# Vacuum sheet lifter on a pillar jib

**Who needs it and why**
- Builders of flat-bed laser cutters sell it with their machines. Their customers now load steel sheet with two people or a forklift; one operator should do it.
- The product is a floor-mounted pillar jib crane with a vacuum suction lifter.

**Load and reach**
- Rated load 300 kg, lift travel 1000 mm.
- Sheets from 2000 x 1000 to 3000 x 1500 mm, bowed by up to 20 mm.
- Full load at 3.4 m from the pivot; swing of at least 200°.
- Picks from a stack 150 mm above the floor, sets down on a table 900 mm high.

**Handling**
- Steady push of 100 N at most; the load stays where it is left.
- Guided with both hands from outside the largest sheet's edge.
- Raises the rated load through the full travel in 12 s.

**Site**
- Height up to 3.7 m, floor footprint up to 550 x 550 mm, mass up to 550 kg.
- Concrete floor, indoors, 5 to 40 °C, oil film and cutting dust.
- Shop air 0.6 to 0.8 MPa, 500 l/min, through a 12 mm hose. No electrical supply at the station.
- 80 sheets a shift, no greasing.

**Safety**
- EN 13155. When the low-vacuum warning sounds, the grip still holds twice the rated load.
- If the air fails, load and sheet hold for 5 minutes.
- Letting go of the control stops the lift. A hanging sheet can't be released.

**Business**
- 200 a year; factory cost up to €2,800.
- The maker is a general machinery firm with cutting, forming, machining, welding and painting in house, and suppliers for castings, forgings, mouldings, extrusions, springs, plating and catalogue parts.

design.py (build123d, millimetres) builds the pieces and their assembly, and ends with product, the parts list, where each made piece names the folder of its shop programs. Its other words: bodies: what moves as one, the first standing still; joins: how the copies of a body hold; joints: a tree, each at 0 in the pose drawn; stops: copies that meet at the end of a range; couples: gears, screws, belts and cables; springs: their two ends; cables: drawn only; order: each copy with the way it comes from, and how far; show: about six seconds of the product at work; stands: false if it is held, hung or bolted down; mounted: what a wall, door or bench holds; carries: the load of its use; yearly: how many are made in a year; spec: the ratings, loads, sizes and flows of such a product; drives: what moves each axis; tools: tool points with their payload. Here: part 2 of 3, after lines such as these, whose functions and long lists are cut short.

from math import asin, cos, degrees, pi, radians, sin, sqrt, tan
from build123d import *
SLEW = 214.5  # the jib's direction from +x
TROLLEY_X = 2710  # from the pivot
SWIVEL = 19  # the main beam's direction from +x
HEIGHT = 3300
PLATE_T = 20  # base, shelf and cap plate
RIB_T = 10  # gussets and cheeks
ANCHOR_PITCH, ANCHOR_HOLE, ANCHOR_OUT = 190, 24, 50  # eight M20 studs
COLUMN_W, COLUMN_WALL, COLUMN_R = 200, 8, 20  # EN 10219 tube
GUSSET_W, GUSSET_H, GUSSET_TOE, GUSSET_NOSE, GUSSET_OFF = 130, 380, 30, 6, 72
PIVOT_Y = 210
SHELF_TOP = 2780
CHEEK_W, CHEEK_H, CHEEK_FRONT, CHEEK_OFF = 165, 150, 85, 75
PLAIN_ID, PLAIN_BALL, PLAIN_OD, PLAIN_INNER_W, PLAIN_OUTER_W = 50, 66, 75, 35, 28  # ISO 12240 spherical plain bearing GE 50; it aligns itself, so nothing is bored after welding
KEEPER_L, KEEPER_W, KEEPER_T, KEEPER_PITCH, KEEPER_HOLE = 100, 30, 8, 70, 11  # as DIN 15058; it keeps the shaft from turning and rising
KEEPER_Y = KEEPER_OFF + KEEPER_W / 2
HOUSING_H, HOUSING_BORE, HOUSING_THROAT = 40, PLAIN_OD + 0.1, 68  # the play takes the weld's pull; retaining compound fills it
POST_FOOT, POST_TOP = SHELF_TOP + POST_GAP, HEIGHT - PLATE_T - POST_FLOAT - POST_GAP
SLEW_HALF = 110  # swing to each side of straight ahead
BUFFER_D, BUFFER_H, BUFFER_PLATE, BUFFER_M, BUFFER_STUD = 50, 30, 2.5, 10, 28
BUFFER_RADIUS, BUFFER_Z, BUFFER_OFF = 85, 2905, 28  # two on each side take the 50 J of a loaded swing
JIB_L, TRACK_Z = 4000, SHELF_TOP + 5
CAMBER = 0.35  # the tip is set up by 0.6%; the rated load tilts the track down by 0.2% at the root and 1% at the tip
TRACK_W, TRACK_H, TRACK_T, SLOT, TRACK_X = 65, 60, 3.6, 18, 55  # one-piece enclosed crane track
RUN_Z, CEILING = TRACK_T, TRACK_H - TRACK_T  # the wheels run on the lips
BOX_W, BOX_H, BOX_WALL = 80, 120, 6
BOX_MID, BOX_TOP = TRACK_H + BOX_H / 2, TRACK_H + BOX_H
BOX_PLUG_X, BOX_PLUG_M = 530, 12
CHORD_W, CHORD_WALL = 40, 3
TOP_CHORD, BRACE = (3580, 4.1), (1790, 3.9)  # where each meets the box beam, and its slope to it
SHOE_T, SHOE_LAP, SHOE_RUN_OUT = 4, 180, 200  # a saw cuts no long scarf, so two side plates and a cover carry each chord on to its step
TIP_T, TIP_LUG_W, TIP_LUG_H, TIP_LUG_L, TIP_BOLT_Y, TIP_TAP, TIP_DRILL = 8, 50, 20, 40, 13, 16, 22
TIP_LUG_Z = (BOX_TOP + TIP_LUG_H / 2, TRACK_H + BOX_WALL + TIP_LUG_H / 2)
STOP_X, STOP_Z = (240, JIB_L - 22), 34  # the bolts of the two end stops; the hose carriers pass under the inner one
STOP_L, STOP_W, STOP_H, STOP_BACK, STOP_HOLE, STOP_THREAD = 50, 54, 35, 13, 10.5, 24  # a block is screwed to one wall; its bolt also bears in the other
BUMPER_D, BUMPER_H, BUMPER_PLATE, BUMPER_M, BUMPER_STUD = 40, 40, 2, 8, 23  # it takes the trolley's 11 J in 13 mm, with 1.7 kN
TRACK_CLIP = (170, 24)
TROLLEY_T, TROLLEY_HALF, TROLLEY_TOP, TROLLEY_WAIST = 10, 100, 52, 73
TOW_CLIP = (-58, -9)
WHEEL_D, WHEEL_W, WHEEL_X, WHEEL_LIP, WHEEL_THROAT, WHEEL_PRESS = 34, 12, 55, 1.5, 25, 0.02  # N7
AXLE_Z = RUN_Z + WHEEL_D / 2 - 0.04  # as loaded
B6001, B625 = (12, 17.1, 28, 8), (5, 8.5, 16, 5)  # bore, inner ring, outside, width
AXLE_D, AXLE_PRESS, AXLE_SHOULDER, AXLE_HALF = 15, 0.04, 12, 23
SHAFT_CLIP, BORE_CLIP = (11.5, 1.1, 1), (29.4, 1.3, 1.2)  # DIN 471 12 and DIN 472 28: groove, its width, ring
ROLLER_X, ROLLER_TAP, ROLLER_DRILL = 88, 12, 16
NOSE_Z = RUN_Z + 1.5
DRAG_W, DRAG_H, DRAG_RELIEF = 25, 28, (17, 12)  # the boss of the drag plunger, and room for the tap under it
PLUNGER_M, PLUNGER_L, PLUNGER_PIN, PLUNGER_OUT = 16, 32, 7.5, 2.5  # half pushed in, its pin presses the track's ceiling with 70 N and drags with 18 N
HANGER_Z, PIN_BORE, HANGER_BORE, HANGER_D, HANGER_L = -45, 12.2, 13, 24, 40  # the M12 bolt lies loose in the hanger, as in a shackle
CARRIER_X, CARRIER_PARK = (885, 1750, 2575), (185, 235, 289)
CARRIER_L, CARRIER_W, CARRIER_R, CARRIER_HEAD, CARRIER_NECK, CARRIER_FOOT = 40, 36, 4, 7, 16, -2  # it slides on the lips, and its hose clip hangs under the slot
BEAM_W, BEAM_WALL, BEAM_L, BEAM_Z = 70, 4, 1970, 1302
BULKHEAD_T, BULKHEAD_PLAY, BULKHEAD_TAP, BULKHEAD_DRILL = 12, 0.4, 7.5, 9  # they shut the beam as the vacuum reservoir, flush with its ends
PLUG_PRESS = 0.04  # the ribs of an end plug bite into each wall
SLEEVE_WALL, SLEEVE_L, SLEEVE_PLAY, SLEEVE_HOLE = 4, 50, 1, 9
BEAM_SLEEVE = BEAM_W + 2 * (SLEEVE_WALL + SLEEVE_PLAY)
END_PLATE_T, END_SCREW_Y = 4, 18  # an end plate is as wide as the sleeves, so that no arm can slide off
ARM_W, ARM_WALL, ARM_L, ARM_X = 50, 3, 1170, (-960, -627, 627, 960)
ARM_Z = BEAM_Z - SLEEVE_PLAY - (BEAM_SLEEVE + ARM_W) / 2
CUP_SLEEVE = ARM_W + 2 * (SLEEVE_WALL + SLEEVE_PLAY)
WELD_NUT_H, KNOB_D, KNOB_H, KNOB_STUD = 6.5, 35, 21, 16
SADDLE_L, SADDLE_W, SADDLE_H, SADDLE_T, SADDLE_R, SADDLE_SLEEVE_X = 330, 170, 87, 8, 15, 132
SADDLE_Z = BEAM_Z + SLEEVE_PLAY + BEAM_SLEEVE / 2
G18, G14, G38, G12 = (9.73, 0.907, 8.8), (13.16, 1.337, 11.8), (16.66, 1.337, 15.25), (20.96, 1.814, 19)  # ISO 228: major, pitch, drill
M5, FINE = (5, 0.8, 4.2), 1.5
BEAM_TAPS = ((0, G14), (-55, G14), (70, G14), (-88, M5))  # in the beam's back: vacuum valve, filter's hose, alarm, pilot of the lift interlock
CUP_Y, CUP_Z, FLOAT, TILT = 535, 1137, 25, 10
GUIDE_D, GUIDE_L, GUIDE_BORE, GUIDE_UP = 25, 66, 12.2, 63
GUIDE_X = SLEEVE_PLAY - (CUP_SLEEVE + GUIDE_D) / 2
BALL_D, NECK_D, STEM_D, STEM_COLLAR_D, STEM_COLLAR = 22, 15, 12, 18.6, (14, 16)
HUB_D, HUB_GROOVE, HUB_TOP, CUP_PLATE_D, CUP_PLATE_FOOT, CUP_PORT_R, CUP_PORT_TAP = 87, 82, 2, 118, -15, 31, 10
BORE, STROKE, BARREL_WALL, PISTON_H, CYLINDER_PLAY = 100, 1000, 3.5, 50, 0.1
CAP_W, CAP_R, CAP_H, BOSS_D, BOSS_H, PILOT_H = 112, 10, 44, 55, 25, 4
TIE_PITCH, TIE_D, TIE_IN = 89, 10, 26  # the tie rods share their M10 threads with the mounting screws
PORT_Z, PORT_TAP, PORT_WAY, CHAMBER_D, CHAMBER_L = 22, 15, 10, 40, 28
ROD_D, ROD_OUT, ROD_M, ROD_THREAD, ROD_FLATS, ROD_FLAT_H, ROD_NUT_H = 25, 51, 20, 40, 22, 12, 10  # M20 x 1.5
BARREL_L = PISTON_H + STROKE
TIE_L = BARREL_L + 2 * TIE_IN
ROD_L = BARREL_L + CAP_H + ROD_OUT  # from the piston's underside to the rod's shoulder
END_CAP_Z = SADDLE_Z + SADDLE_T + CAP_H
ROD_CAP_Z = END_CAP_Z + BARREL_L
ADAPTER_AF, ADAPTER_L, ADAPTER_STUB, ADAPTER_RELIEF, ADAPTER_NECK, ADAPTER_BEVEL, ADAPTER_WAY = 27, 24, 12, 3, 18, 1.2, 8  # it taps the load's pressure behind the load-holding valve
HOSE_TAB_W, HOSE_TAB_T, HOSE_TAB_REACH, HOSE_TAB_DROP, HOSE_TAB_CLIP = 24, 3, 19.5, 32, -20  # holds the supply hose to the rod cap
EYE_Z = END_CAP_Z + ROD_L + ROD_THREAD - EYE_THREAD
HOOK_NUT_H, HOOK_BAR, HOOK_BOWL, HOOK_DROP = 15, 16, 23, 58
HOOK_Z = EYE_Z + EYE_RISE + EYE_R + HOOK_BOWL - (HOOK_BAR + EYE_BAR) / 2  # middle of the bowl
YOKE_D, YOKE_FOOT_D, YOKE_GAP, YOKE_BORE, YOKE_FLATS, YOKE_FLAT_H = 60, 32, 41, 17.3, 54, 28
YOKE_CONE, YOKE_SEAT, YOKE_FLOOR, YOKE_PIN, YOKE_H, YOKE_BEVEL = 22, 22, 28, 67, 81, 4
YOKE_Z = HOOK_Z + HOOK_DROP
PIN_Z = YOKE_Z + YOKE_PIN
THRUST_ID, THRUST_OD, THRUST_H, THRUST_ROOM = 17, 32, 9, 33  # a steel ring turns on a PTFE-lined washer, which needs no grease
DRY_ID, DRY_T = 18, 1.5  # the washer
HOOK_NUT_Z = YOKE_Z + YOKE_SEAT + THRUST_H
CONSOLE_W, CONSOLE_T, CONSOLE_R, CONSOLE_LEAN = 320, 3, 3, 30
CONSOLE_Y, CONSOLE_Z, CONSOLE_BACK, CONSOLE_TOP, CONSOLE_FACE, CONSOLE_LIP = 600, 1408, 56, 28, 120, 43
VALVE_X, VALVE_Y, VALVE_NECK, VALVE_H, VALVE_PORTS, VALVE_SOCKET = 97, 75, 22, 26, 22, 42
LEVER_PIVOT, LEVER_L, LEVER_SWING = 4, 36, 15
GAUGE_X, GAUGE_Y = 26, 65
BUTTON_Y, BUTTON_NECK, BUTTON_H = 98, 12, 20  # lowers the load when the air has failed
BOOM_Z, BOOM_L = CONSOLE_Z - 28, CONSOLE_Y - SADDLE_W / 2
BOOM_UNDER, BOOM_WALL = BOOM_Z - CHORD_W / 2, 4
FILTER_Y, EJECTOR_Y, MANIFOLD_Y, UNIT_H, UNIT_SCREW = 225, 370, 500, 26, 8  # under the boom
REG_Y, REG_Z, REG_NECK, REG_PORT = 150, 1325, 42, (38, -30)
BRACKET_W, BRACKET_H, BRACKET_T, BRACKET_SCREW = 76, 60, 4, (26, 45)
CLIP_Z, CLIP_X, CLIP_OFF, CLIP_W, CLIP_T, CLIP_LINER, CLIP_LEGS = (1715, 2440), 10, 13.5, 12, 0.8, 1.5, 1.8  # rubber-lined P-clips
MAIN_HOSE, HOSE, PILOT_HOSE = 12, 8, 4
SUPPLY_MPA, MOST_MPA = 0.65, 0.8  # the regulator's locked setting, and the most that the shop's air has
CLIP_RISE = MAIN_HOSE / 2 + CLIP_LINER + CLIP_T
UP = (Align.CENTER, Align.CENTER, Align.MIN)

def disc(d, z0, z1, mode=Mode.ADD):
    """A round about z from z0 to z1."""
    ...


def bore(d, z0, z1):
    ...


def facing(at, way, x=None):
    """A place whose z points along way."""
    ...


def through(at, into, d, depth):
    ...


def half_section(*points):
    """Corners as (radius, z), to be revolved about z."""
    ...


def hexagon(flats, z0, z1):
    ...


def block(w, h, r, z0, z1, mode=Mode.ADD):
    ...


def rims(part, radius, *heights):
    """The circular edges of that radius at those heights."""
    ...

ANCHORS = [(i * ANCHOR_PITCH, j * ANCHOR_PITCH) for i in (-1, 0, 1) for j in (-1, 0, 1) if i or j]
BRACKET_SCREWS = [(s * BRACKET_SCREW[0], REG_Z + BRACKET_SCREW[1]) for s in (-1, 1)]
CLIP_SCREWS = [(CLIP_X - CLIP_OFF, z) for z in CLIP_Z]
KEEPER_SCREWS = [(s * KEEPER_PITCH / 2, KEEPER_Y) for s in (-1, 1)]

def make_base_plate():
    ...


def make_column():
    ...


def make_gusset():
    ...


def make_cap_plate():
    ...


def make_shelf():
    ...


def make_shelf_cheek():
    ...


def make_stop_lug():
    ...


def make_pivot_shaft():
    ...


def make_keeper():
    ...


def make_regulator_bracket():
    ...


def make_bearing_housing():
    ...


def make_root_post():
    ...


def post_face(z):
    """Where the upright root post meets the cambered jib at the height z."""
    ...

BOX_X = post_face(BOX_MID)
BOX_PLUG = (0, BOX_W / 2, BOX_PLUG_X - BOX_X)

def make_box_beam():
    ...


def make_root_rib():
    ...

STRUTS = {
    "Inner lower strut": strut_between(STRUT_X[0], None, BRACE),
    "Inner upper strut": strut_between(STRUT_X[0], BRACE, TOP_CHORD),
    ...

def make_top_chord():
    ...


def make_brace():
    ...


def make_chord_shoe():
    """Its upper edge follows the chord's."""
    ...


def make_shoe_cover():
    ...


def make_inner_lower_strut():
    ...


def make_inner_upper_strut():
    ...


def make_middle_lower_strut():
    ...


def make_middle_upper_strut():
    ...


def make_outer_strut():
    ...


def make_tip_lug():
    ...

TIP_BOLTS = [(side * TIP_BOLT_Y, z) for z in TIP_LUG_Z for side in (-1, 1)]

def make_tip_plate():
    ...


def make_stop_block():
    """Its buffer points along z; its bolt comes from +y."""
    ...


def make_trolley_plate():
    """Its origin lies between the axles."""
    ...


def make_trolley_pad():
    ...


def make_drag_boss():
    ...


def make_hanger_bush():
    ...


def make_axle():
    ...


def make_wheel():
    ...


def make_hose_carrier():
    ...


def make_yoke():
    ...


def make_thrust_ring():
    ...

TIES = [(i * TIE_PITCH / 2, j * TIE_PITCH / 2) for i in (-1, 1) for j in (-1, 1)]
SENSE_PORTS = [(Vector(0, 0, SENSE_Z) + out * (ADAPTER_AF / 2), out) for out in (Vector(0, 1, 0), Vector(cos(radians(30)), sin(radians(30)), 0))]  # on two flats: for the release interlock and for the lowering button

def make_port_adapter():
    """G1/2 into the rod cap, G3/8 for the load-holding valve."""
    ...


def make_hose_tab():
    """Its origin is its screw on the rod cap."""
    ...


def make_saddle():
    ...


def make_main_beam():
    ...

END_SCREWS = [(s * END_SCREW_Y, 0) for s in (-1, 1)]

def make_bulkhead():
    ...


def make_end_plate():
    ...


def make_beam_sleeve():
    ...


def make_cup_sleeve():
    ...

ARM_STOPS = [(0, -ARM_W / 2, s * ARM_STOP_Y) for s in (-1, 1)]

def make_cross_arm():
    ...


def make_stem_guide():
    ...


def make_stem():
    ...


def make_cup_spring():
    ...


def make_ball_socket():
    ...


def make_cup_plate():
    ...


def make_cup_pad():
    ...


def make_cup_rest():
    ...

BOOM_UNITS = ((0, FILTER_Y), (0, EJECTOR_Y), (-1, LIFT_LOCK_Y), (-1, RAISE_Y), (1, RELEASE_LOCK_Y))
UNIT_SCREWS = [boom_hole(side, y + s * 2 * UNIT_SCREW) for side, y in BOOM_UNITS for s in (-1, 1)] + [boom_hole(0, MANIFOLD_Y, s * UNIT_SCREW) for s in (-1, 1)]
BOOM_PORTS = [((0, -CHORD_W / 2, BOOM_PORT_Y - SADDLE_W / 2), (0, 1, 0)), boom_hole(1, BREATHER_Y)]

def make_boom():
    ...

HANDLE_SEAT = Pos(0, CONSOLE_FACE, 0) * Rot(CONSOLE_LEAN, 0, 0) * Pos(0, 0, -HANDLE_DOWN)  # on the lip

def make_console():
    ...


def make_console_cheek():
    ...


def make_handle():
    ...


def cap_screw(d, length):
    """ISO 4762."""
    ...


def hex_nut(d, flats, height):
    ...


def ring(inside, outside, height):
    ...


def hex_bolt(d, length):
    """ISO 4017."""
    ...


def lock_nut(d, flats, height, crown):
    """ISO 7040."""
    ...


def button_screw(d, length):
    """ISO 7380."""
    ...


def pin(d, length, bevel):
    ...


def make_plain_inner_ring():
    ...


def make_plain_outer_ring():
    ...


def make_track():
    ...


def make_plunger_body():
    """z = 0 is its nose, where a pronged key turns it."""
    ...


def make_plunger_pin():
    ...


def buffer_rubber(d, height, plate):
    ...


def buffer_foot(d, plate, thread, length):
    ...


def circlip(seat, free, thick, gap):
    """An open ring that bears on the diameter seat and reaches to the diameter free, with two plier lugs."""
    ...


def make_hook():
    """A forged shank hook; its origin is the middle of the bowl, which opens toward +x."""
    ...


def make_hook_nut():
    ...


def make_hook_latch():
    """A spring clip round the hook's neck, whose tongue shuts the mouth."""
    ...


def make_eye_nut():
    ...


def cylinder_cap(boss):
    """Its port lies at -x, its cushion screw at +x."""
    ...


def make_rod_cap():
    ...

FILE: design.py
def make_piston_rod():
    with BuildPart() as rod:
        disc(BORE - CYLINDER_PLAY, 0, PISTON_H)
        disc(ROD_D, 0, ROD_L)
        with Locations((0, 0, ROD_L - ROD_FLAT_H)), GridLocations(ROD_FLATS + 10, 0, 2, 1):
            Box(10, ROD_D, ROD_FLAT_H, align=UP, mode=Mode.SUBTRACT)
        disc(ROD_M, ROD_L, ROD_L + ROD_THREAD)
        chamfer(rims(rod, ROD_M / 2, ROD_L + ROD_THREAD), 1)
    return rod.part


def make_knob():
    with BuildPart() as knob:
        with BuildSketch(Plane.XY.offset(9)) as star:
            Circle(KNOB_D / 2)
            with PolarLocations(KNOB_D * 0.56, 7):
                Circle(KNOB_D * 0.13, mode=Mode.SUBTRACT)
            fillet(star.vertices(), 2)
        extrude(amount=KNOB_H - 9)
        revolve(half_section((0, 0), (KNOB_D, 0), (KNOB_D, KNOB_H - 12), (KNOB_D / 3, KNOB_H), (0, KNOB_H)), Axis.Z, mode=Mode.INTERSECT)
        disc(15, 0, 9)
        bore(10, 0, 14)
    return knob.part


def make_knob_stud():
    with BuildPart() as stud:
        disc(10, 0, 14)
        disc(8, -KNOB_STUD, 0)
        chamfer(rims(stud, 4, -KNOB_STUD), 0.75)
    return stud.part


def tube_plug(w, wall):
    with BuildPart() as plug:
        block(w, w, 2 * wall, 0, 5)
        fillet(plug.faces().sort_by(Axis.Z)[-1].edges(), 2)
        block(w - 2 * wall - 2.4, w - 2 * wall - 2.4, wall - 1, -15, 0)
        for z in (-5, -9, -13):
            block(w - 2 * (wall - PLUG_PRESS), w - 2 * (wall - PLUG_PRESS), wall + PLUG_PRESS, z, z + 1)
        block(w - 2 * wall - 5.6, w - 2 * wall - 5.6, 1, -15, 0, Mode.SUBTRACT)
    return plug.part


def make_hose_clip():
    """The hose runs along y above x = 0; the screw is at +x."""
    r, bend, end = CLIP_RISE - CLIP_T / 2, CLIP_LINER + CLIP_T / 2, CLIP_OFF + CLIP_W / 2
    leg = CLIP_LEGS - CLIP_T / 2
    fall = degrees(asin((CLIP_RISE - leg - bend) / (r + bend)))
    knee = (r + bend) * cos(radians(fall))
    with BuildPart() as clip:
        with BuildLine(Plane.XZ) as path:
            Line((end, CLIP_T / 2), (0, CLIP_T / 2))
            CenterArc((0, CLIP_RISE), r, -90, -270 - fall)
            CenterArc((knee, leg + bend), bend, 180 - fall, 90 + fall)
            Line((knee, leg), (end, leg))
        with BuildSketch(Plane(origin=(end, 0, CLIP_T / 2), x_dir=(0, 1, 0), z_dir=(-1, 0, 0))):
            Rectangle(CLIP_W, CLIP_T)
        sweep(path=path.line)
        with Locations((CLIP_OFF, 0)):
            bore(5.3, 0, 5)
        fillet(clip.edges().filter_by(Axis.Z).group_by(Axis.X)[-1], 0.4 * CLIP_W)
    return clip.part


def make_clip_liner():
    with BuildPart() as liner:
        with BuildSketch(Plane.YZ):
            with Locations((0, CLIP_T + CLIP_LINER / 2)):
                Rectangle(CLIP_W + 2, CLIP_LINER)
        revolve(axis=Axis((0, 0, CLIP_RISE), (0, 1, 0)), revolution_arc=290)
    return liner.part


# ---- Air units; a threaded one seats on z = 0 with its thread toward -z
STUB, SOCKET_DEEP = 7, 12


def hose_socket(at, way, length, hose=HOSE):
    """A push-in socket from at along way, without the air way behind it."""
    with Locations(facing(at, way)):
        disc(hose + 6, 0, length - 2)
        disc(hose + 4, length - 2, length)
        bore(hose, length - SOCKET_DEEP, length)


def air_way(at, way, length, hose=HOSE):
    through(at, way, hose - 2, length)


def threaded_foot(thread, flats):
    hexagon(flats, 0, 5.5)
    disc(thread[0], -STUB, 0)


def elbow(thread, flats, hose, rise, reach):
    with BuildPart() as fitting:
        threaded_foot(thread, flats)
        disc(hose + 7, 5.5, rise + hose / 2 + 4)
        fillet(rims(fitting, hose / 2 + 3.5, rise + hose / 2 + 4), 3)
        hose_socket((0, 0, rise), (1, 0, 0), reach, hose)
        air_way((0, 0, rise), (1, 0, 0), reach, hose)
        air_way((0, 0, -STUB), (0, 0, 1), STUB + rise + hose / 2, min(hose + 0.4, thread[0] - 2.5))
    return fitting.part


ELBOW, MAIN_ELBOW, VENT_ELBOW = (15.5, 23.5), (21, 30), (20, 26)  # rise and reach
FITTING_L, MAIN_FITTING_L, TEE_L, Y_L, Y_OFF, THROTTLE_L = 21, 26, 22, 21, 7.5, 21
PILOT_FITTING_L, PILOT_STUB, SOCKET_L = 16, 4, 14


def straight_fitting(hose, flats, body, length, orifice):
    with BuildPart() as fitting:
        threaded_foot(G14, flats)
        disc(body, 0, length - 3)
        disc(hose + 4, 0, length)
        bore(hose, 3, length)
        bore(orifice, -STUB, 3)
    return fitting.part


def make_pilot_fitting():
    with BuildPart() as fitting:
        disc(M5[0], -PILOT_STUB, 0)
        hexagon(PILOT_HOSE + 6.5, 0, 4)
        hose_socket((0, 0, 0), (0, 0, 1), PILOT_FITTING_L, PILOT_HOSE)
        air_way((0, 0, -PILOT_STUB), (0, 0, 1), PILOT_FITTING_L, PILOT_HOSE)
    return fitting.part


def make_breather():
    with BuildPart() as breather:
        threaded_foot(G14, 16)
        with Locations((0, 0, 5.5)):
            Cone(6.5, 5, 12, align=UP)
        air_way((0, 0, -STUB), (0, 0, 1), STUB + 15)
    return breather.part


def make_tee():
    ways = ((1, 0, 0), (-1, 0, 0), (0, 0, 1))
    with BuildPart() as tee:
        Box(15, 15, 15)
        for way in ways:
            hose_socket((0, 0, 0), way, TEE_L)
        for way in ways:
            air_way((0, 0, 0), way, TEE_L, HOSE - 0.4 * way[2])
    return tee.part


def make_y_piece():
    with BuildPart() as part:
        block(30, 15, 7, -5, 5)
        for x, way in ((0, -1), (-Y_OFF, 1), (Y_OFF, 1)):
            hose_socket((x, 0, 0), (0, 0, way), Y_L)
            air_way((x, 0, 0), (0, 0, way), Y_L)
        Box(2 * Y_OFF, 5, 6, mode=Mode.SUBTRACT)
    return part.part


def make_line_throttle():
    with BuildPart() as throttle:
        Box(20, 20, 20)
        with Locations(facing((0, 0, 0), (1, 0, 0))):
            disc(10, 10, 22)
        for way in (-1, 1):
            hose_socket((0, 0, 0), (0, 0, way), THROTTLE_L, MAIN_HOSE)
        through((0, 0, -THROTTLE_L), (0, 0, 1), 7, 2 * THROTTLE_L)
    return throttle.part


CHECK_L, PILOT_AT, PILOT_L = 44, 18, 28


def make_check_valve():
    with BuildPart() as valve:
        threaded_foot(G38, 22)
        disc(26, 5.5, 30)
        disc(18, 30, CHECK_L)
        hose_socket((0, 0, PILOT_AT), (1, 0, 0), PILOT_L)
        bore(G14[0], CHECK_L - 9, CHECK_L)
        air_way((0, 0, -STUB), (0, 0, 1), STUB + CHECK_L, 10)
    return valve.part


VACUUM_W, VACUUM_H, VACUUM_L, VACUUM_PORTS, VACUUM_OUT = 50, 40, 45, 16, 25


def make_vacuum_valve():
    """Its inlet screws into the reservoir; the cups' port is at +y, the vent at -y, and the two pilots and the gauge's port on its end."""
    with BuildPart() as valve:
        threaded_foot(G14, 16)
        block(VACUUM_W, VACUUM_H, 4, 5.5, VACUUM_L)
        for k in (-1, 0, 1):
            hose_socket((k * VACUUM_PORTS, 0, VACUUM_L), (0, 0, 1), SOCKET_L)
        hose_socket((0, VACUUM_H / 2, VACUUM_OUT), (0, 1, 0), SOCKET_L)
        with Locations(facing((0, -VACUUM_H / 2, VACUUM_OUT), (0, -1, 0))):
            Cone(6.5, 5, 10, align=UP)
        air_way((0, 0, -STUB), (0, 0, 1), STUB + VACUUM_OUT + HOSE / 2, 10)
        air_way((0, 0, VACUUM_OUT), (0, 1, 0), VACUUM_H / 2 + SOCKET_L)
    return valve.part


def make_vacuum_alarm():
    with BuildPart() as alarm:
        threaded_foot(G14, 16)
        disc(44, 5.5, 70)
        fillet(rims(alarm, 22, 70), 3)
        with PolarLocations(10, 6):
            bore(4, 67, 70)  # the sounder's holes
    return alarm.part


def make_lowering_valve():
    """z = 0 is the underside of the panel."""
    with BuildPart() as valve:
        block(18, 16, 2, -BUTTON_H, 0)
        disc(BUTTON_NECK, 0, 9)
        bore(BUTTON_NECK - 4, -6, 9)
        bore(BUTTON_NECK - 2, -6, -3)
        hose_socket((0, 0, -BUTTON_H), (0, 0, -1), SOCKET_L, PILOT_HOSE)
    return valve.part


def make_lowering_button():
    with BuildPart() as button:
        disc(BUTTON_NECK - 4, -6, 14)
        disc(BUTTON_NECK - 2, -6, -3)
        fillet(rims(button, BUTTON_NECK / 2 - 2, 14), 1.5)
    return button.part


def hand_valve(*hoses):
    """Five ports: three for these hoses, from -x to +x, and two with silencers; z = 0 is the underside of the panel."""
    with BuildPart() as valve:
        block(72, 34, 3, -VALVE_H, 0)
        disc(VALVE_NECK, 0, 12)
        revolve(half_section((0, LEVER_PIVOT), (3.1, LEVER_PIVOT), (3.1 + (12 - LEVER_PIVOT) * tan(radians(LEVER_SWING)), 12), (0, 12)), Axis.Z, mode=Mode.SUBTRACT)
        with Locations((0, 0, LEVER_PIVOT)):
            Sphere(5.1, mode=Mode.SUBTRACT)
        for k, hose in enumerate(hoses, -1):
            hose_socket((k * VALVE_PORTS, 0, -VALVE_H), (0, 0, -1), VALVE_SOCKET - VALVE_H, hose)
        with Locations(*[facing((k * VALVE_PORTS, -17, -VALVE_H / 2), (0, -1, 0)) for k in (-1, 1)]):
            Cone(6.5, 4.5, 18, align=UP)
    return valve.part


def make_valve_lever():
    with BuildPart() as lever:
        Sphere(5)
        disc(6, 0, LEVER_L)
        with Locations((0, 0, LEVER_L)):
            Sphere(11)
    return lever.part


GAUGE_D, GAUGE_NECK, GAUGE_TOP, GAUGE_DIAL, GAUGE_REST = 39, 8, 34, 29, 135
READING = 2 * GAUGE_REST * SUPPLY_MPA  # the pointer's swing on a scale of 1 MPa


def make_gauge_stem():
    with BuildPart() as stem:
        Box(14, 14, GAUGE_NECK, align=UP)
        disc(G18[0], -8, 0)
        chamfer(rims(stem, G18[0] / 2, -8), G18[1] / 2)
        disc(4, -10, 0)
        bore(2, -12, 0)
    return stem.part


def make_gauge_case():
    with BuildPart() as case:
        disc(GAUGE_D - 2, GAUGE_NECK, GAUGE_TOP)
        fillet(rims(case, GAUGE_D / 2 - 1, GAUGE_NECK), 2)
        disc(GAUGE_D, GAUGE_TOP - 6, GAUGE_TOP)
        fillet(rims(case, GAUGE_D / 2, GAUGE_TOP), 0.9)
        bore(GAUGE_D - 5, GAUGE_DIAL, GAUGE_TOP)
    return case.part


def make_gauge_dial():
    with BuildPart() as dial:
        with BuildSketch(Plane.XY.offset(GAUGE_DIAL)):
            Circle(GAUGE_D / 2 - 2.6)
            for radius, count, length, width in ((0.385, 51, 0.03, 0.005), (0.37, 11, 0.06, 0.012)):
                with PolarLocations(GAUGE_D * radius, count, -45, 2 * GAUGE_REST, endpoint=True):
                    Rectangle(GAUGE_D * length, GAUGE_D * width, mode=Mode.SUBTRACT)
        extrude(amount=0.5)
    return dial.part


def gauge_pointer(rest):
    with BuildPart() as pointer:
        with BuildSketch(Plane.XY.offset(GAUGE_DIAL + 0.7)):
            Circle(GAUGE_D * 0.05)
            Polygon(*[(GAUGE_D * x, GAUGE_D * y) for x, y in ((-0.025, -0.13), (0.025, -0.13), (0.004, 0.36), (-0.004, 0.36))], align=None, rotation=rest)
        extrude(amount=0.5)
    return pointer.part


GAUGE_FITTING_L = 27


def make_gauge_fitting():
    with BuildPart() as fitting:
        hexagon(15, 0, 11)
        hose_socket((0, 0, 0), (0, 0, 1), GAUGE_FITTING_L)
        bore(G18[0], 0, 10)
        air_way((0, 0, 0), (0, 0, 1), GAUGE_FITTING_L)
    return fitting.part


def boom_unit(w, length, screws):
    """A block that hangs under z = 0 on two M4 screws."""
    block(w, length, 3, -UNIT_H, 0)
    with Locations(*screws):
        bore(4.5, -UNIT_H, 0)


UNIT_ENDS = ((0, -2 * UNIT_SCREW), (0, 2 * UNIT_SCREW))
UNIT_W, UNIT_L, EJECTOR_L, MANIFOLD_L, UNIT_MID, MANIFOLD_IN = 30, 60, 76, 24, -UNIT_H / 2, -36


def end_socket(length, way):
    """Where a socket begins on a unit's end, and its direction."""
    return (0, way * length / 2, UNIT_MID), (0, way, 0)


def side_socket(way):
    return (way * UNIT_W / 2, 0, UNIT_MID), (way, 0, 0)


FACE_SOCKET = (0, 0, -UNIT_H), (0, 0, -1)


def make_manifold():
    with BuildPart() as manifold:
        boom_unit(96, MANIFOLD_L, ((-UNIT_SCREW, 0), (UNIT_SCREW, 0)))
        hose_socket((MANIFOLD_IN, 0, 0), (0, 0, 1), 16, MAIN_HOSE)
        for k, hose in enumerate((MAIN_HOSE, HOSE, HOSE), -1):
            hose_socket((k * GAUGE_X, MANIFOLD_L / 2, UNIT_MID), (0, 1, 0), SOCKET_L, hose)
        hose_socket(*end_socket(MANIFOLD_L, -1), SOCKET_L)
    return manifold.part


def make_ejector():
    with BuildPart() as ejector:
        boom_unit(UNIT_W, EJECTOR_L, UNIT_ENDS)
        disc(20, -UNIT_H - 30, -UNIT_H)  # silencer
        hose_socket(*end_socket(EJECTOR_L, 1), SOCKET_L)  # supply
        hose_socket(*end_socket(EJECTOR_L, -1), SOCKET_L, MAIN_HOSE)  # vacuum
    return ejector.part


def make_vacuum_filter():
    with BuildPart() as part:
        boom_unit(UNIT_W, UNIT_L, UNIT_ENDS)
        disc(23, -UNIT_H - 26, -UNIT_H)
        for way in (-1, 1):
            hose_socket(*end_socket(UNIT_L, way), SOCKET_L, MAIN_HOSE)
    return part.part


def make_lift_interlock():
    with BuildPart() as valve:
        boom_unit(UNIT_W, UNIT_L, UNIT_ENDS)
        hose_socket(*FACE_SOCKET, SOCKET_L, MAIN_HOSE)  # inlet
        hose_socket(*end_socket(UNIT_L, 1), SOCKET_L, MAIN_HOSE)  # outlet
        hose_socket(*end_socket(UNIT_L, -1), SOCKET_L, PILOT_HOSE)  # vacuum pilot
        with Locations(facing(*side_socket(1))):
            Cone(6.5, 4.5, 14, align=UP)  # exhaust silencer
    return valve.part


def make_raise_control():
    with BuildPart() as valve:
        boom_unit(UNIT_W, UNIT_L, UNIT_ENDS)
        hose_socket(*end_socket(UNIT_L, -1), SOCKET_L, MAIN_HOSE)  # inlet
        hose_socket(*side_socket(-1), SOCKET_L, MAIN_HOSE)  # outlet
        disc(10, -UNIT_H - 12, -UNIT_H)  # setting screw
    return valve.part


def make_release_interlock():
    with BuildPart() as valve:
        boom_unit(UNIT_W, UNIT_L, UNIT_ENDS)
        for way in (-1, 1):
            hose_socket(*end_socket(UNIT_L, way), SOCKET_L)  # outlet and inlet
        hose_socket(*side_socket(1), SOCKET_L, PILOT_HOSE)  # pilot
        disc(10, -UNIT_H - 12, -UNIT_H)  # setting screw
    return valve.part


def make_regulator():
    """Filter-regulator G1/2; z = 0 bears under its bracket."""
    x, z = REG_PORT
    with BuildPart() as body:
        block(2 * x, 66, 12, -58, 0)
        with Locations((0, 0, -90)):
            Cone(26, 31, 32, align=UP)
        disc(REG_NECK, 0, 14)
        disc(12, 14, 40)  # the adjusting screw
        bore(38, -90, -82)
        with Locations((0, -30, -77)):
            Box(20, 12, 22)  # the bowl's latch
        for side in (-1, 1):
            through((side * x, 0, z), (-side, 0, 0), G12[0], 12)
        through((-x, 0, z), (1, 0, 0), 10, 2 * x)
        through((0, -33, z), (0, 1, 0), G18[0], 11)
    return body.part


def make_regulator_knob():
    with BuildPart() as knob:
        disc(REG_NECK - 1, 14, 72)
        bore(12, 14, 44)
        fillet(rims(knob, REG_NECK / 2 - 0.5, 72), 5)
        with Locations((0, 0, 36)), PolarLocations(REG_NECK / 2, 12):
            Cylinder(2, 40, align=UP, mode=Mode.SUBTRACT)
        with Locations((0, 0, 72)):
            Box(2, 8, 20, mode=Mode.SUBTRACT)  # the keyway of its lock
    return knob.part


def make_regulator_bowl():
    with BuildPart() as bowl:
        revolve(half_section((0, -168), (5, -168), (5, -158), (22, -156), (24, -146), (19, -132), (19, -82), (16, -82), (16, -148), (0, -152)), Axis.Z)
    return bowl.part


def make_shut_off_valve():
    with BuildPart() as valve:
        threaded_foot(G12, 22)
        disc(26, 5.5, 18)
        hose_socket((0, 0, 18), (0, 0, 1), 14, MAIN_HOSE)
        air_way((0, 0, -STUB), (0, 0, 1), 32, MAIN_HOSE)
    return valve.part


# ---- Places
EX, EY, EZ = Vector(1, 0, 0), Vector(0, 1, 0), Vector(0, 0, 1)
SIDES, FLIP = (-1, 1), Rot(180, 0, 0)
FLOOR = Location()
PIVOT = Pos(0, -PIVOT_Y, 0)
JIB = PIVOT * Rot(0, 0, SLEW)
TRACK = JIB * Pos(0, 0, TRACK_Z) * Rot(0, -CAMBER, 0)
TROLLEY = TRACK * Pos(TROLLEY_X, 0, 0)
PLUMB = Pos((TROLLEY * Pos(0, 0, HANGER_Z)).position - EZ * PIN_Z)  # the lifter hangs upright from the hanger bolt
YOKE, LIFT = PLUMB * Rot(0, 0, SLEW), PLUMB * Rot(0, 0, SWIVEL)

FRONT = -COLUMN_W / 2
GUSSETS = [Rot(0, 0, 90 * k) * facing((s * GUSSET_OFF + RIB_T / 2, FRONT, PLATE_T), -EX, -EY) for k in range(4) for s in SIDES]
LUGS = [PIVOT * Rot(0, 0, s * SLEW_HALF - 90) * facing((BUFFER_RADIUS, s * (BOX_W / 2 + BUFFER_H), BUFFER_Z), -s * EY, EX) for s in SIDES]
BUFFERS = [lug * Pos(0, s * BUFFER_OFF, 0) for lug in LUGS for s in SIDES]
SHOES = [TRACK * facing((chord[0], s * (CHORD_W + SHOE_T) / 2 + SHOE_T / 2, BOX_TOP), -EY, EX) for chord in (TOP_CHORD, BRACE) for s in SIDES]
POST_ENDS = [JIB * Pos(0, 0, POST_FOOT), JIB * Pos(0, 0, POST_TOP) * FLIP]
BOX = TRACK * facing((BOX_X, 0, BOX_MID), EX, EZ)
STOPS = [TRACK * facing((x - s * STOP_BACK, (TRACK_W - STOP_W) / 2 - TRACK_T, STOP_Z), -s * EX, s * EZ) for s, x in zip(SIDES, STOP_X)]
BUMPERS = [place * Pos(0, 0, STOP_L / 2) for place in STOPS]
REGULATOR = Pos(0, -REG_Y, REG_Z)
REG_IN, REG_OUT = (REGULATOR * facing((s * REG_PORT[0], 0, REG_PORT[1]), s * EX, EZ) for s in SIDES)
HUBS = [TROLLEY * facing((i * WHEEL_X, j * AXLE_SHOULDER, AXLE_Z), j * EY, EX) for i in SIDES for j in SIDES]
ROLLERS = [TROLLEY * Pos(s * ROLLER_X, 0, NOSE_Z) * FLIP for s in SIDES]
PLUNGER = TROLLEY * Pos(0, 0, CEILING - PLUNGER_OUT)
CARRIERS = [TRACK * Pos(x, 0, 0) for x in CARRIER_X]
HANGER = [YOKE * facing((s * YOKE_FLATS / 2, 0, PIN_Z), s * EX, EY) for s in SIDES]
THRUST = YOKE * Pos(0, 0, YOKE_Z + YOKE_SEAT)
CAPS = [LIFT * Pos(0, 0, END_CAP_Z) * FLIP, LIFT * Pos(0, 0, ROD_CAP_Z)]
HOSE_TAB = CAPS[1] * Pos(-TIE_PITCH / 2, TIE_PITCH / 2, CAP_H)
CLIPS = [
    *(facing((x, FRONT, z), -EY, EX) for x, z in CLIP_SCREWS),
    TRACK * facing((TRACK_CLIP[0], TRACK_W / 2, TRACK_CLIP[1]), EY, -EZ),
    TROLLEY * facing((TOW_CLIP[0], TROLLEY_T / 2, TOW_CLIP[1]), EY, -EZ),
    HOSE_TAB * facing((0, HOSE_TAB_REACH, HOSE_TAB_CLIP), EY, EX),
    *(place * facing((0, 0, CARRIER_FOOT), -EZ, EY) for place in CARRIERS),
]
FIXED_CLIPS = len(CLIPS) - len(CARRIERS)
PISTON = LIFT * Pos(0, 0, END_CAP_Z)
ADAPTER = CAPS[1] * facing((-CAP_W / 2, 0, PORT_Z), -EX, EY)
SENSE_FITTING, BUTTON_FITTING = (ADAPTER * facing(port, out, out.cross(EZ)) for port, out in SENSE_PORTS)
CHECK_VALVE = ADAPTER * Pos(0, 0, ADAPTER_L) * Rot(0, 0, 90)
CHECK_ELBOW = CHECK_VALVE * Pos(0, 0, CHECK_L)
CAP_VENT = CAPS[0] * facing((-CAP_W / 2, 0, PORT_Z), -EX, -EZ)
BEAM = LIFT * facing((0, SLEEVE_PLAY, BEAM_Z), EX, EY)
VACUUM_VALVE, RESERVOIR_FITTING, ALARM, VACUUM_PILOT = BEAM_PORTS = [BEAM * facing((BEAM_W / 2, 0, x), EX, EZ) for x, _ in BEAM_TAPS]
BEAM_ENDS = [BEAM * facing((0, 0, s * BEAM_L / 2), s * EZ, EX) for s in SIDES]
BEAM_SLEEVES = [LIFT * facing((x, 0, BEAM_Z + rise), EX, -EY) for x, rise in [(s * SADDLE_SLEEVE_X, SLEEVE_PLAY) for s in SIDES] + [(x, -SLEEVE_PLAY) for x in ARM_X]]
ARMS = [LIFT * facing((x, 0, ARM_Z), EY, EX) for x in ARM_X]
CUP_SLEEVES = [LIFT * facing((x + SLEEVE_PLAY, s * CUP_Y, ARM_Z - SLEEVE_PLAY), EY, EX) for x in ARM_X for s in SIDES]
CLAMPS = [place * facing((w / 2, 0, 0), EX, EZ) for places, w in ((BEAM_SLEEVES, BEAM_SLEEVE), (CUP_SLEEVES, CUP_SLEEVE)) for place in places]
KNOBS = [place * Pos(0, 0, KNOB_STUD - SLEEVE_WALL - 2 * SLEEVE_PLAY) for place in CLAMPS]
CUPS = [LIFT * Pos(x + GUIDE_X, s * CUP_Y, CUP_Z) * Rot(0, 0, -90 * s) for x in ARM_X for s in SIDES]
CUP_ELBOWS = [cup * Pos(CUP_PORT_R, 0, HUB_TOP) for cup in CUPS]
BOOM = LIFT * facing((0, SADDLE_W / 2, BOOM_Z), EY, EX)
BOOM_FITTING, BREATHER = (BOOM * facing(port, -Vector(into), EZ) for port, into in BOOM_PORTS)
CONSOLE = LIFT * Pos(0, CONSOLE_Y + CONSOLE_TOP, CONSOLE_Z) * Rot(-CONSOLE_LEAN, 0, 0)
VALVES = [CONSOLE * Pos(s * VALVE_X, VALVE_Y, -CONSOLE_T) for s in SIDES]
GAUGES = [*(CONSOLE * Pos(s * GAUGE_X, GAUGE_Y, 0) * Rot(0, 0, 180) for s in SIDES), REGULATOR * facing((0, -33, REG_PORT[1]), -EY, EX)]
GAUGE_FITTINGS = [place * Pos(0, 0, -CONSOLE_T) * FLIP for place in GAUGES[:2]]
BUTTON = CONSOLE * Pos(0, BUTTON_Y, -CONSOLE_T)
FILTER, EJECTOR, MANIFOLD = (LIFT * Pos(0, y, BOOM_UNDER) for y in (FILTER_Y, EJECTOR_Y, MANIFOLD_Y))
LIFT_LOCK, RAISE_CONTROL, RELEASE_LOCK = (LIFT * facing((s * CHORD_W / 2, y, BOOM_Z), -s * EX, s * EZ) for s, y in BOOM_UNITS if s)
UNIT_SCREW_HEADS = [BOOM * facing(hole, -Vector(into)) * Pos(0, 0, UNIT_H) for hole, into in UNIT_SCREWS]

# Push-in pieces that hang in the hoses
CENTRE_TEE = LIFT * Pos(0, 28, 1176)
VACUUM_YS = [LIFT * facing((s * 108, 12, 1166 + s * 10), (s, 0, 0.12 * (s - 1)), EY) for s in SIDES]
ARM_TEES = [LIFT * facing((x + (20 if x < 0 else -20), 0, 1196), EX if x < 0 else -EX, EY) for x in ARM_X]
LINE_THROTTLE = LIFT * facing((-125, 15, 2352), (-0.3, -0.3, 1), (0, 1, 0.3))


def chord_place(chord):
    slope = radians(chord[1])
    return TRACK * facing((chord[0], 0, BOX_TOP + CHORD_W / 2 * cos(slope)), (-cos(slope), 0, sin(slope)), (sin(slope), 0, cos(slope)))


def strut_place(name):
    return TRACK * Pos(STRUTS[name][0], 0, STRUTS[name][1])


if __name__ == "__main__":
    gusset, shelf_cheek, stop_lug = make_gusset(), make_shelf_cheek(), make_stop_lug()
    slew_buffer, buffer_stud = buffer_rubber(BUFFER_D, BUFFER_H, BUFFER_PLATE), buffer_foot(BUFFER_D, BUFFER_PLATE, BUFFER_M, BUFFER_STUD)
    anchor, anchor_washer, anchor_nut = pin(20, ANCHOR_OUT, 1.5), ring(21, 37, 3), hex_nut(20, 30, 18)
    housing, plain_inner, plain_outer, keeper_screw = make_bearing_housing(), make_plain_inner_ring(), make_plain_outer_ring(), hex_bolt(10, 20)
    chord_shoe, shoe_cover, tip_lug, tip_bolt = make_chord_shoe(), make_shoe_cover(), make_tip_lug(), hex_bolt(8, 20)
    stop_block, stop_bolt, bumper, bumper_stud = make_stop_block(), hex_bolt(10, 70), buffer_rubber(BUMPER_D, BUMPER_H, BUMPER_PLATE), buffer_foot(BUMPER_D, BUMPER_PLATE, BUMPER_M, BUMPER_STUD)
    hose_clip, clip_liner, clip_screw, bracket_screw, unit_screw, saddle_screw = make_hose_clip(), make_clip_liner(), cap_screw(5, 8), cap_screw(6, 12), cap_screw(4, 30), cap_screw(10, 20)
    axle, wheel, inner_ring, outer_ring = make_axle(), make_wheel(), ring(B6001[0], B6001[1], B6001[3]), ring(B6001[1] + 0.1, B6001[2], B6001[3])
    axle_clip, wheel_clip = circlip(SHAFT_CLIP[0], 15, SHAFT_CLIP[2], 3.3), circlip(BORE_CLIP[0], 24.6, BORE_CLIP[2], 5.4)
    roller, roller_washer, roller_screw, carrier, carrier_screw = ring(B625[0], B625[2], B625[3]), ring(5.3, 10, 1), button_screw(5, 16), make_hose_carrier(), cap_screw(5, 12)
    trolley_pad, hanger_washer, tie_rod, pilot_fitting = make_trolley_pad(), ring(13, 24, 2.5), pin(TIE_D, TIE_L, 1), make_pilot_fitting()
    bulkhead, end_plate, end_screw, arm_stop, beam_sleeve = make_bulkhead(), make_end_plate(), button_screw(6, 10), cap_screw(6, 8), make_beam_sleeve()
    cross_arm, arm_plug, cup_sleeve, weld_nut, knob, knob_stud = make_cross_arm(), tube_plug(ARM_W, ARM_WALL), make_cup_sleeve(), hex_nut(8, 14, WELD_NUT_H), make_knob(), make_knob_stud()
    guide, stem, stem_nut, cup_spring = make_stem_guide(), make_stem(), hex_nut(STEM_D, 18, 6), make_cup_spring()
    ball_socket, cup_plate, cup_pad, cup_rest = make_ball_socket(), make_cup_plate(), make_cup_pad(), make_cup_rest()
    console_cheek, valve_lever, valve_nut = make_console_cheek(), make_valve_lever(), hex_nut(VALVE_NECK, 27, 4)
    gauge_stem, gauge_case, dial, pointer, gauge_fitting = make_gauge_stem(), make_gauge_case(), make_gauge_dial(), gauge_pointer(GAUGE_REST), make_gauge_fitting()

    small_elbow, tee, y_piece = elbow(G14, 16, HOSE, *ELBOW), make_tee(), make_y_piece()
    assembly = Compound(children=[
        FLOOR * make_base_plate(),  # Base plate-1
        *[Pos(x, y, 0) * anchor for x, y in ANCHORS],  # Anchor stud
        *[Pos(x, y, PLATE_T) * anchor_washer for x, y in ANCHORS],  # Anchor washer
        *[Pos(x, y, PLATE_T + 3) * anchor_nut for x, y in ANCHORS],  # Anchor nut
        Pos(0, 0, PLATE_T) * make_column(),  # Column-1
        *[place * gusset for place in GUSSETS],  # Gusset
        PIVOT * Pos(0, 0, SHELF_TOP - PLATE_T) * make_shelf(),  # Shelf-1
        *[facing((s * CHEEK_OFF + RIB_T / 2, FRONT, SHELF_TOP - PLATE_T), -EX, -EY) * shelf_cheek for s in SIDES],  # Shelf cheek
        PIVOT * Pos(0, 0, HEIGHT - PLATE_T) * make_cap_plate(),  # Cap plate-1
        *[place * stop_lug for place in LUGS],  # Stop lug
        *[place * buffer_stud for place in BUFFERS],  # Buffer stud
        *[place * slew_buffer for place in BUFFERS],  # Slew buffer
        PIVOT * Pos(0, 0, HEIGHT) * make_pivot_shaft(),  # Pivot shaft-1
        PIVOT * Pos(0, KEEPER_Y, HEIGHT) * make_keeper(),  # Keeper-1
        *[PIVOT * Pos(x, y, HEIGHT + KEEPER_T) * keeper_screw for x, y in KEEPER_SCREWS],  # Keeper screw
        *[end * Pos(0, 0, PLAIN_OUTER_W / 2) * plain_inner for end in POST_ENDS],  # Pivot bearing inner ring
        REGULATOR * make_regulator_bracket(),  # Regulator bracket-1
        *[facing((x, FRONT - BRACKET_T, z), -EY) * bracket_screw for x, z in BRACKET_SCREWS],  # Bracket screw
        REGULATOR * make_regulator(),  # Regulator-1
        REGULATOR * make_regulator_knob(),  # Regulator knob-1
        REGULATOR * make_regulator_bowl(),  # Regulator bowl-1
        REGULATOR * Pos(0, 0, BRACKET_T) * ring(REG_NECK, 52, 8),  # Regulator nut-1
        REG_IN * make_shut_off_valve(),  # Shut-off valve-1
        REG_OUT * elbow(G12, 22, MAIN_HOSE, *MAIN_ELBOW),  # Supply elbow-1
        *[place * Pos(CLIP_OFF, 0, 0) * Rot(0, 0, 180) * hose_clip for place in CLIPS],  # Hose clip
        *[place * Pos(CLIP_OFF, 0, 0) * Rot(0, 0, 180) * clip_liner for place in CLIPS],  # Clip liner
        *[place * Pos(0, 0, CLIP_LEGS) * clip_screw for place in CLIPS[:FIXED_CLIPS]],  # Clip screw
        JIB * Pos(0, 0, POST_FOOT + HOUSING_H) * make_root_post(),  # Root post-1
        *[end * housing for end in POST_ENDS],  # Bearing housing
        *[end * Pos(0, 0, PLAIN_OUTER_W / 2) * plain_outer for end in POST_ENDS],  # Pivot bearing outer ring
        BOX * make_box_beam(),  # Box beam-1
        BOX * facing(BOX_PLUG, EY, EX) * hex_bolt(BOX_PLUG_M, 16),  # Box plug-1
        TRACK * facing((post_face(BOX_TOP), RIB_T / 2, BOX_TOP), -EY, EX) * make_root_rib(),  # Root rib-1
        TRACK * make_track(),  # Track-1
        chord_place(TOP_CHORD) * make_top_chord(),  # Top chord-1
        chord_place(BRACE) * make_brace(),  # Brace-1
        *[place * chord_shoe for place in SHOES],  # Chord shoe
        *[chord_place(chord) * facing((CHORD_W / 2 - SHOE_T, 0, 0), EX, -EZ) * shoe_cover for chord in (TOP_CHORD, BRACE)],  # Shoe cover
        strut_place("Inner lower strut") * make_inner_lower_strut(),  # Inner lower strut-1
        strut_place("Inner upper strut") * make_inner_upper_strut(),  # Inner upper strut-1
        strut_place("Middle lower strut") * make_middle_lower_strut(),  # Middle lower strut-1
        strut_place("Middle upper strut") * make_middle_upper_strut(),  # Middle upper strut-1
        strut_place("Outer strut") * make_outer_strut(),  # Outer strut-1
        *[TRACK * facing((JIB_L, 0, z), EX, EY) * tip_lug for z in TIP_LUG_Z],  # Tip lug
        TRACK * facing((JIB_L, 0, 0), EX, EY) * make_tip_plate(),  # Tip plate-1
        *[TRACK * facing((JIB_L + TIP_T, y, z), EX, EY) * tip_bolt for y, z in TIP_BOLTS],  # Tip bolt
        *[place * stop_block for place in STOPS],  # Stop block
        *[TRACK * facing((x, TRACK_W / 2, STOP_Z), EY, EX) * stop_bolt for x in STOP_X],  # Stop bolt
        *[place * bumper_stud for place in BUMPERS],  # Track buffer stud
        *[place * bumper for place in BUMPERS],  # Track buffer
        *[place * carrier for place in CARRIERS],  # Hose carrier
        *[place * Pos(0, 0, CLIP_LEGS) * carrier_screw for place in CLIPS[FIXED_CLIPS:]],  # Carrier screw
        TROLLEY * facing((0, TROLLEY_T / 2, AXLE_Z), -EY, EX) * make_trolley_plate(),  # Trolley plate-1
        *[TROLLEY * facing((s * TROLLEY_HALF, 0, STOP_Z), s * EX, EY) * trolley_pad for s in SIDES],  # Trolley pad
        TROLLEY * Pos(0, 0, TROLLEY_TOP - DRAG_H) * make_drag_boss(),  # Drag boss-1
        PLUNGER * make_plunger_body(),  # Drag plunger-1
        PLUNGER * make_plunger_pin(),  # Drag pin-1
        TROLLEY * facing((-HANGER_L / 2, 0, HANGER_Z), EX) * make_hanger_bush(),  # Hanger bush-1
        *[TROLLEY * facing((s * WHEEL_X, 0, AXLE_Z), EY) * axle for s in SIDES],  # Axle
        *[hub * Pos(0, 0, -WHEEL_LIP) * wheel for hub in HUBS],  # Wheel
        *[hub * inner_ring for hub in HUBS],  # Wheel bearing inner ring
        *[hub * outer_ring for hub in HUBS],  # Wheel bearing outer ring
        *[hub * Pos(0, 0, B6001[3]) * axle_clip for hub in HUBS],  # Axle circlip
        *[hub * Pos(0, 0, B6001[3]) * wheel_clip for hub in HUBS],  # Wheel circlip
        *[place * roller_washer for place in ROLLERS],  # Roller washer
        *[place * Pos(0, 0, 1) * roller for place in ROLLERS],  # Guide roller
        *[place * Pos(0, 0, 1 + B625[3]) * roller_screw for place in ROLLERS],  # Roller screw
        *[place * hanger_washer for place in HANGER],  # Hanger washer
        HANGER[0] * Pos(0, 0, 2.5) * cap_screw(12, 80),  # Hanger bolt-1
        HANGER[1] * Pos(0, 0, 2.5) * lock_nut(12, 18, 10.8, 3.6),  # Hanger nut-1
        YOKE * Pos(0, 0, YOKE_Z) * make_yoke(),  # Yoke-1
        THRUST * ring(DRY_ID, THRUST_OD, DRY_T),  # Thrust washer-1
        THRUST * Pos(0, 0, DRY_T) * make_thrust_ring(),  # Thrust ring-1
        LIFT * Pos(0, 0, HOOK_Z) * make_hook(),  # Hook-1
        LIFT * Pos(0, 0, HOOK_Z) * make_hook_latch(),  # Hook latch-1
        LIFT * Pos(0, 0, HOOK_NUT_Z) * make_hook_nut(),  # Hook nut-1
        LIFT * facing((0, -12, HOOK_NUT_Z + HOOK_NUT_H / 2), EY) * ring(2.4, 4, 24),  # Spring pin-1
        LIFT * Pos(0, 0, EYE_Z) * make_eye_nut(),  # Eye nut-1
        LIFT * Pos(0, 0, EYE_Z) * FLIP * hex_nut(ROD_M, 30, ROD_NUT_H),  # Rod lock nut-1
        PISTON * make_piston_rod(),  # Piston rod-1
        PISTON * ring(BORE, BORE + 2 * BARREL_WALL, BARREL_L),  # Barrel-1
        CAPS[0] * cylinder_cap(PILOT_H),  # End cap-1
        CAPS[1] * make_rod_cap(),  # Rod cap-1
        *[PISTON * Pos(x, y, -TIE_IN) * tie_rod for x, y in TIES],  # Tie rod
        HOSE_TAB * make_hose_tab(),  # Hose tab-1
        HOSE_TAB * Pos(0, 0, HOSE_TAB_T) * cap_screw(10, 16),  # Tab screw-1
        ADAPTER * make_port_adapter(),  # Port adapter-1
        *[place * pilot_fitting for place in (SENSE_FITTING, VACUUM_PILOT, BUTTON_FITTING)],  # Pilot fitting
        CHECK_VALVE * make_check_valve(),  # Load-holding valve-1
        CHECK_ELBOW * elbow(G14, 20, MAIN_HOSE, *MAIN_ELBOW),  # Lift elbow-1
        CAP_VENT * elbow(G12, 22, HOSE, *VENT_ELBOW),  # Vent elbow-1
        LINE_THROTTLE * make_line_throttle(),  # Line throttle-1
        LIFT * Pos(0, 0, SADDLE_Z) * make_saddle(),  # Saddle-1
        *[LIFT * Pos(x, y, SADDLE_Z) * FLIP * saddle_screw for x, y in TIES],  # Saddle screw
        BEAM * make_main_beam(),  # Main beam-1
        *[Pos(0, 0, -BULKHEAD_PLAY / 2) * end * Pos(0, 0, -BULKHEAD_T) * bulkhead for end in BEAM_ENDS],  # Bulkhead
        *[end * end_plate for end in BEAM_ENDS],  # End plate
        *[Pos(0, 0, -BULKHEAD_PLAY / 2) * end * Pos(x, y, END_PLATE_T) * end_screw for end in BEAM_ENDS for x, y in END_SCREWS],  # End plate screw
        RESERVOIR_FITTING * straight_fitting(MAIN_HOSE, 20, 19.8, MAIN_FITTING_L, 8.5),  # Reservoir fitting-1
        VACUUM_VALVE * make_vacuum_valve(),  # Vacuum valve-1
        ALARM * make_vacuum_alarm(),  # Vacuum alarm-1
        *[place * beam_sleeve for place in BEAM_SLEEVES],  # Beam sleeve
        *[place * cross_arm for place in ARMS],  # Cross arm
        *[place * facing((0, 0, s * ARM_L / 2), s * EZ, EX) * arm_plug for place in ARMS for s in SIDES],  # Arm plug
        *[place * facing(hole, -EY) * arm_stop for place in ARMS for hole in ARM_STOPS],  # Arm stop screw
        *[place * cup_sleeve for place in CUP_SLEEVES],  # Cup sleeve
        *[place * weld_nut for place in CLAMPS],  # Weld nut
        *[place * knob for place in KNOBS],  # Knob
        *[place * knob_stud for place in KNOBS],  # Knob stud
        *[cup * Pos(0, 0, GUIDE_UP) * guide for cup in CUPS],  # Stem guide
        *[cup * stem for cup in CUPS],  # Stem
        *[cup * Pos(0, 0, GUIDE_UP + GUIDE_L + 6 * k) * Rot(0, 0, 30 * k) * stem_nut for cup in CUPS for k in range(2)],  # Stem nut
        *[cup * Pos(0, 0, STEM_COLLAR[1]) * cup_spring for cup in CUPS],  # Cup spring
        *[cup * Rot(0, 0, 30) * ball_socket for cup in CUPS],  # Ball socket
        *[cup * cup_plate for cup in CUPS],  # Cup plate
        *[cup * cup_pad for cup in CUPS],  # Cup pad
        *[cup * Pos(0, 0, CUP_PLATE_FOOT) * FLIP * cup_rest for cup in CUPS],  # Cup rest
        *[place * small_elbow for place in CUP_ELBOWS],  # Cup elbow
        *[place * tee for place in (*ARM_TEES, CENTRE_TEE)],  # Tee
        *[place * y_piece for place in VACUUM_YS],  # Y piece
        BOOM * make_boom(),  # Boom-1
        BOOM_FITTING * straight_fitting(HOSE, 16, 13.8, FITTING_L, 6),  # Boom fitting-1
        BREATHER * make_breather(),  # Breather-1
        CONSOLE * make_console(),  # Console-1
        *[CONSOLE * facing((s * (CONSOLE_W - CONSOLE_T) / 2 - CONSOLE_T / 2, 0, 0), EX, EY) * console_cheek for s in SIDES],  # Console cheek
        CONSOLE * HANDLE_SEAT * make_handle(),  # Handle-1
        VALVES[0] * hand_valve(MAIN_HOSE, MAIN_HOSE, HOSE),  # Lift valve-1
        VALVES[0] * Pos(0, 0, LEVER_PIVOT) * valve_lever,  # Lift lever-1
        VALVES[1] * hand_valve(HOSE, HOSE, HOSE),  # Grip valve-1
        VALVES[1] * Pos(0, 0, LEVER_PIVOT) * valve_lever,  # Grip lever-1
        *[place * Pos(0, 0, CONSOLE_T) * valve_nut for place in VALVES],  # Valve nut
        BUTTON * make_lowering_valve(),  # Lowering valve-1
        BUTTON * make_lowering_button(),  # Lowering button-1
        BUTTON * Pos(0, 0, CONSOLE_T) * hex_nut(BUTTON_NECK, 17, 4),  # Button nut-1
        *[place * gauge_stem for place in GAUGES[::2]],  # Pressure gauge stem
        *[place * gauge_case for place in GAUGES[::2]],  # Pressure gauge case
        *[place * dial for place in GAUGES[::2]],  # Pressure dial
        *[place * Rot(0, 0, -READING) * pointer for place in GAUGES[::2]],  # Pressure pointer
        GAUGES[1] * gauge_stem,  # Vacuum gauge stem-1
        GAUGES[1] * gauge_case,  # Vacuum gauge case-1
        GAUGES[1] * dial,  # Vacuum dial-1
        GAUGES[1] * gauge_pointer(-GAUGE_REST),  # Vacuum pointer-1
        *[place * gauge_fitting for place in GAUGE_FITTINGS],  # Gauge fitting
        FILTER * make_vacuum_filter(),  # Vacuum filter-1
        EJECTOR * make_ejector(),  # Ejector-1
        MANIFOLD * make_manifold(),  # Manifold-1
        LIFT_LOCK * make_lift_interlock(),  # Lift interlock-1
        RAISE_CONTROL * make_raise_control(),  # Raise control-1
        RELEASE_LOCK * make_release_interlock(),  # Release interlock-1
        *[place * unit_screw for place in UNIT_SCREW_HEADS],  # Unit screw
    ])


# ---- Words for the product
def at(place, x=0, y=0, z=0):
    return [round(v, 3) for v in (place * Pos(x, y, z)).position]


def way(place, direction):
    return [round(v, 6) for v in (place * Pos(direction)).position - place.position]


def copies(name, *numbers):
    """copies("Nut", 3) is Nut-1 to Nut-3; copies("Nut", 2, 3) is Nut-2 and Nut-3."""
    return [f"{name}-{k}" for k in range(numbers[0] if len(numbers) > 1 else 1, numbers[-1] + 1)]


def one(*names, k=1):
    return [f"{name}-{k}" for name in names]


def made(name, material, finish, *threads, **more):
    return {name: {"folder": name.lower().replace(" ", "_"), "material": material, "finish": finish, **({"threads": list(threads)} if threads else {}), **more}}


def unit(name, material, finish, grams, *threads, **more):
    return {"bought": name, "material": material, "finish": finish, "grams": grams, **({"threads": list(threads)} if threads else {}), **more}


def thread(male, size, start, end):
    """size is (major diameter, pitch); the ends are heights on the z axis, or points."""
    return {"male": male, "d": size[0], "pitch": size[1], "from": list(start) if isinstance(start, tuple) else [0, 0, start], "to": list(end) if isinstance(end, tuple) else [0, 0, end]}


def stub(size):
    return thread(True, size, 0, -STUB)


def put(names, place=FLOOR, direction=EZ, travel=80):
    return {"put": [names] if isinstance(names, str) else names, "from": way(place, direction), "travel": travel}


def group(name, first, *steps):
    return {"group": name, "steps": [{"put": [first] if isinstance(first, str) else first}, *steps]}


def mouth(body, place, start=(0, 0, 0), direction=EZ, length=0):
    """A hose's end in the push-in socket that runs from start along direction."""
    out = Vector(way(place, Vector(direction)))
    lip = Vector(at(place, *start)) + out * length
    return [(body, lip - out * (SOCKET_DEEP - 1), out), (body, lip + out * 4, out)]


def via(body, place, *points):
    """Points of a hose's way; three more numbers give its direction there."""
    return [(body, Vector(at(place, *p[:3])), Vector(way(place, Vector(p[3:]))) if len(p) > 3 else None) for p in points]


def hose(start, middle, end, d=HOSE):
    stations = [*start, *middle, *((body, point, -out) for body, point, out in end[::-1])]
    points = []
    for k, (body, point, direction) in enumerate(stations):
        if direction is None:
            direction = (point - stations[k - 1][1]).normalized() + (stations[k + 1][1] - point).normalized()
        points.append([body, [round(v, 2) for v in point], [round(v, 3) for v in direction.normalized()]])
    return {"d": d, "finish": "#d8382e plastic", "through": points}


def valve_port(valve, k, bend=(636, 1310)):
    """k is 1 for the outer port A, 0 for the supply, -1 for the inner port B; bend is the y and z where the hose has turned level."""
    x = SIDES[valve] * k * VALVE_PORTS
    return mouth("spreader", VALVES[valve], (x, 0, 0), -EZ, VALVE_SOCKET) + via("spreader", LIFT, (SIDES[valve] * VALVE_X + x, *bend, 0, -1, 0))


def gauge_port(k):
    return mouth("spreader", GAUGE_FITTINGS[k], length=GAUGE_FITTING_L) + via("spreader", LIFT, (SIDES[k] * GAUGE_X, 635, 1328, 0, -1, 0))


def manifold_port(k):
    return mouth("spreader", MANIFOLD, (k * GAUGE_X, MANIFOLD_L / 2, UNIT_MID), EY, SOCKET_L)


def unit_port(place, socket):
    return mouth("spreader", place, *socket, SOCKET_L)


def vacuum_port(k):
    """k is 1 for the pilot that grips, 0 for the one that releases, -1 for the gauge."""
    return unit_port(VACUUM_VALVE, ((k * VACUUM_PORTS, 0, VACUUM_L), EZ))


def y_port(place, k):
    return mouth("spreader", place, (k * Y_OFF, 0, 0), EZ if k else -EZ, Y_L)


def tee_port(place, direction):
    return mouth("spreader", place, direction=direction, length=TEE_L)


def bow(dx, dy):
    """The bundle that bows from the cylinder's top down to the console."""
    return via("spreader", LIFT, *[(x + dx, y + dy, z) for x, y, z in ((-35, 105, 2190), (-70, 160, 2060), (-160, 260, 1920), (-220, 380, 1790), (-228, 450, 1680), (-200, 490, 1565), (-135, 500, 1475))])


def on_lifter(*points):
    return via("spreader", LIFT, *points)


def clip_eye(body, k, direction):
    return via(body, CLIPS[k], *[(CLIP_OFF, s * direction * (CLIP_W / 2 + 2), CLIP_RISE, 0, direction, 0) for s in SIDES])


def carrier_eye(k):
    return clip_eye(f"carrier {k + 1}", FIXED_CLIPS + k, 1)
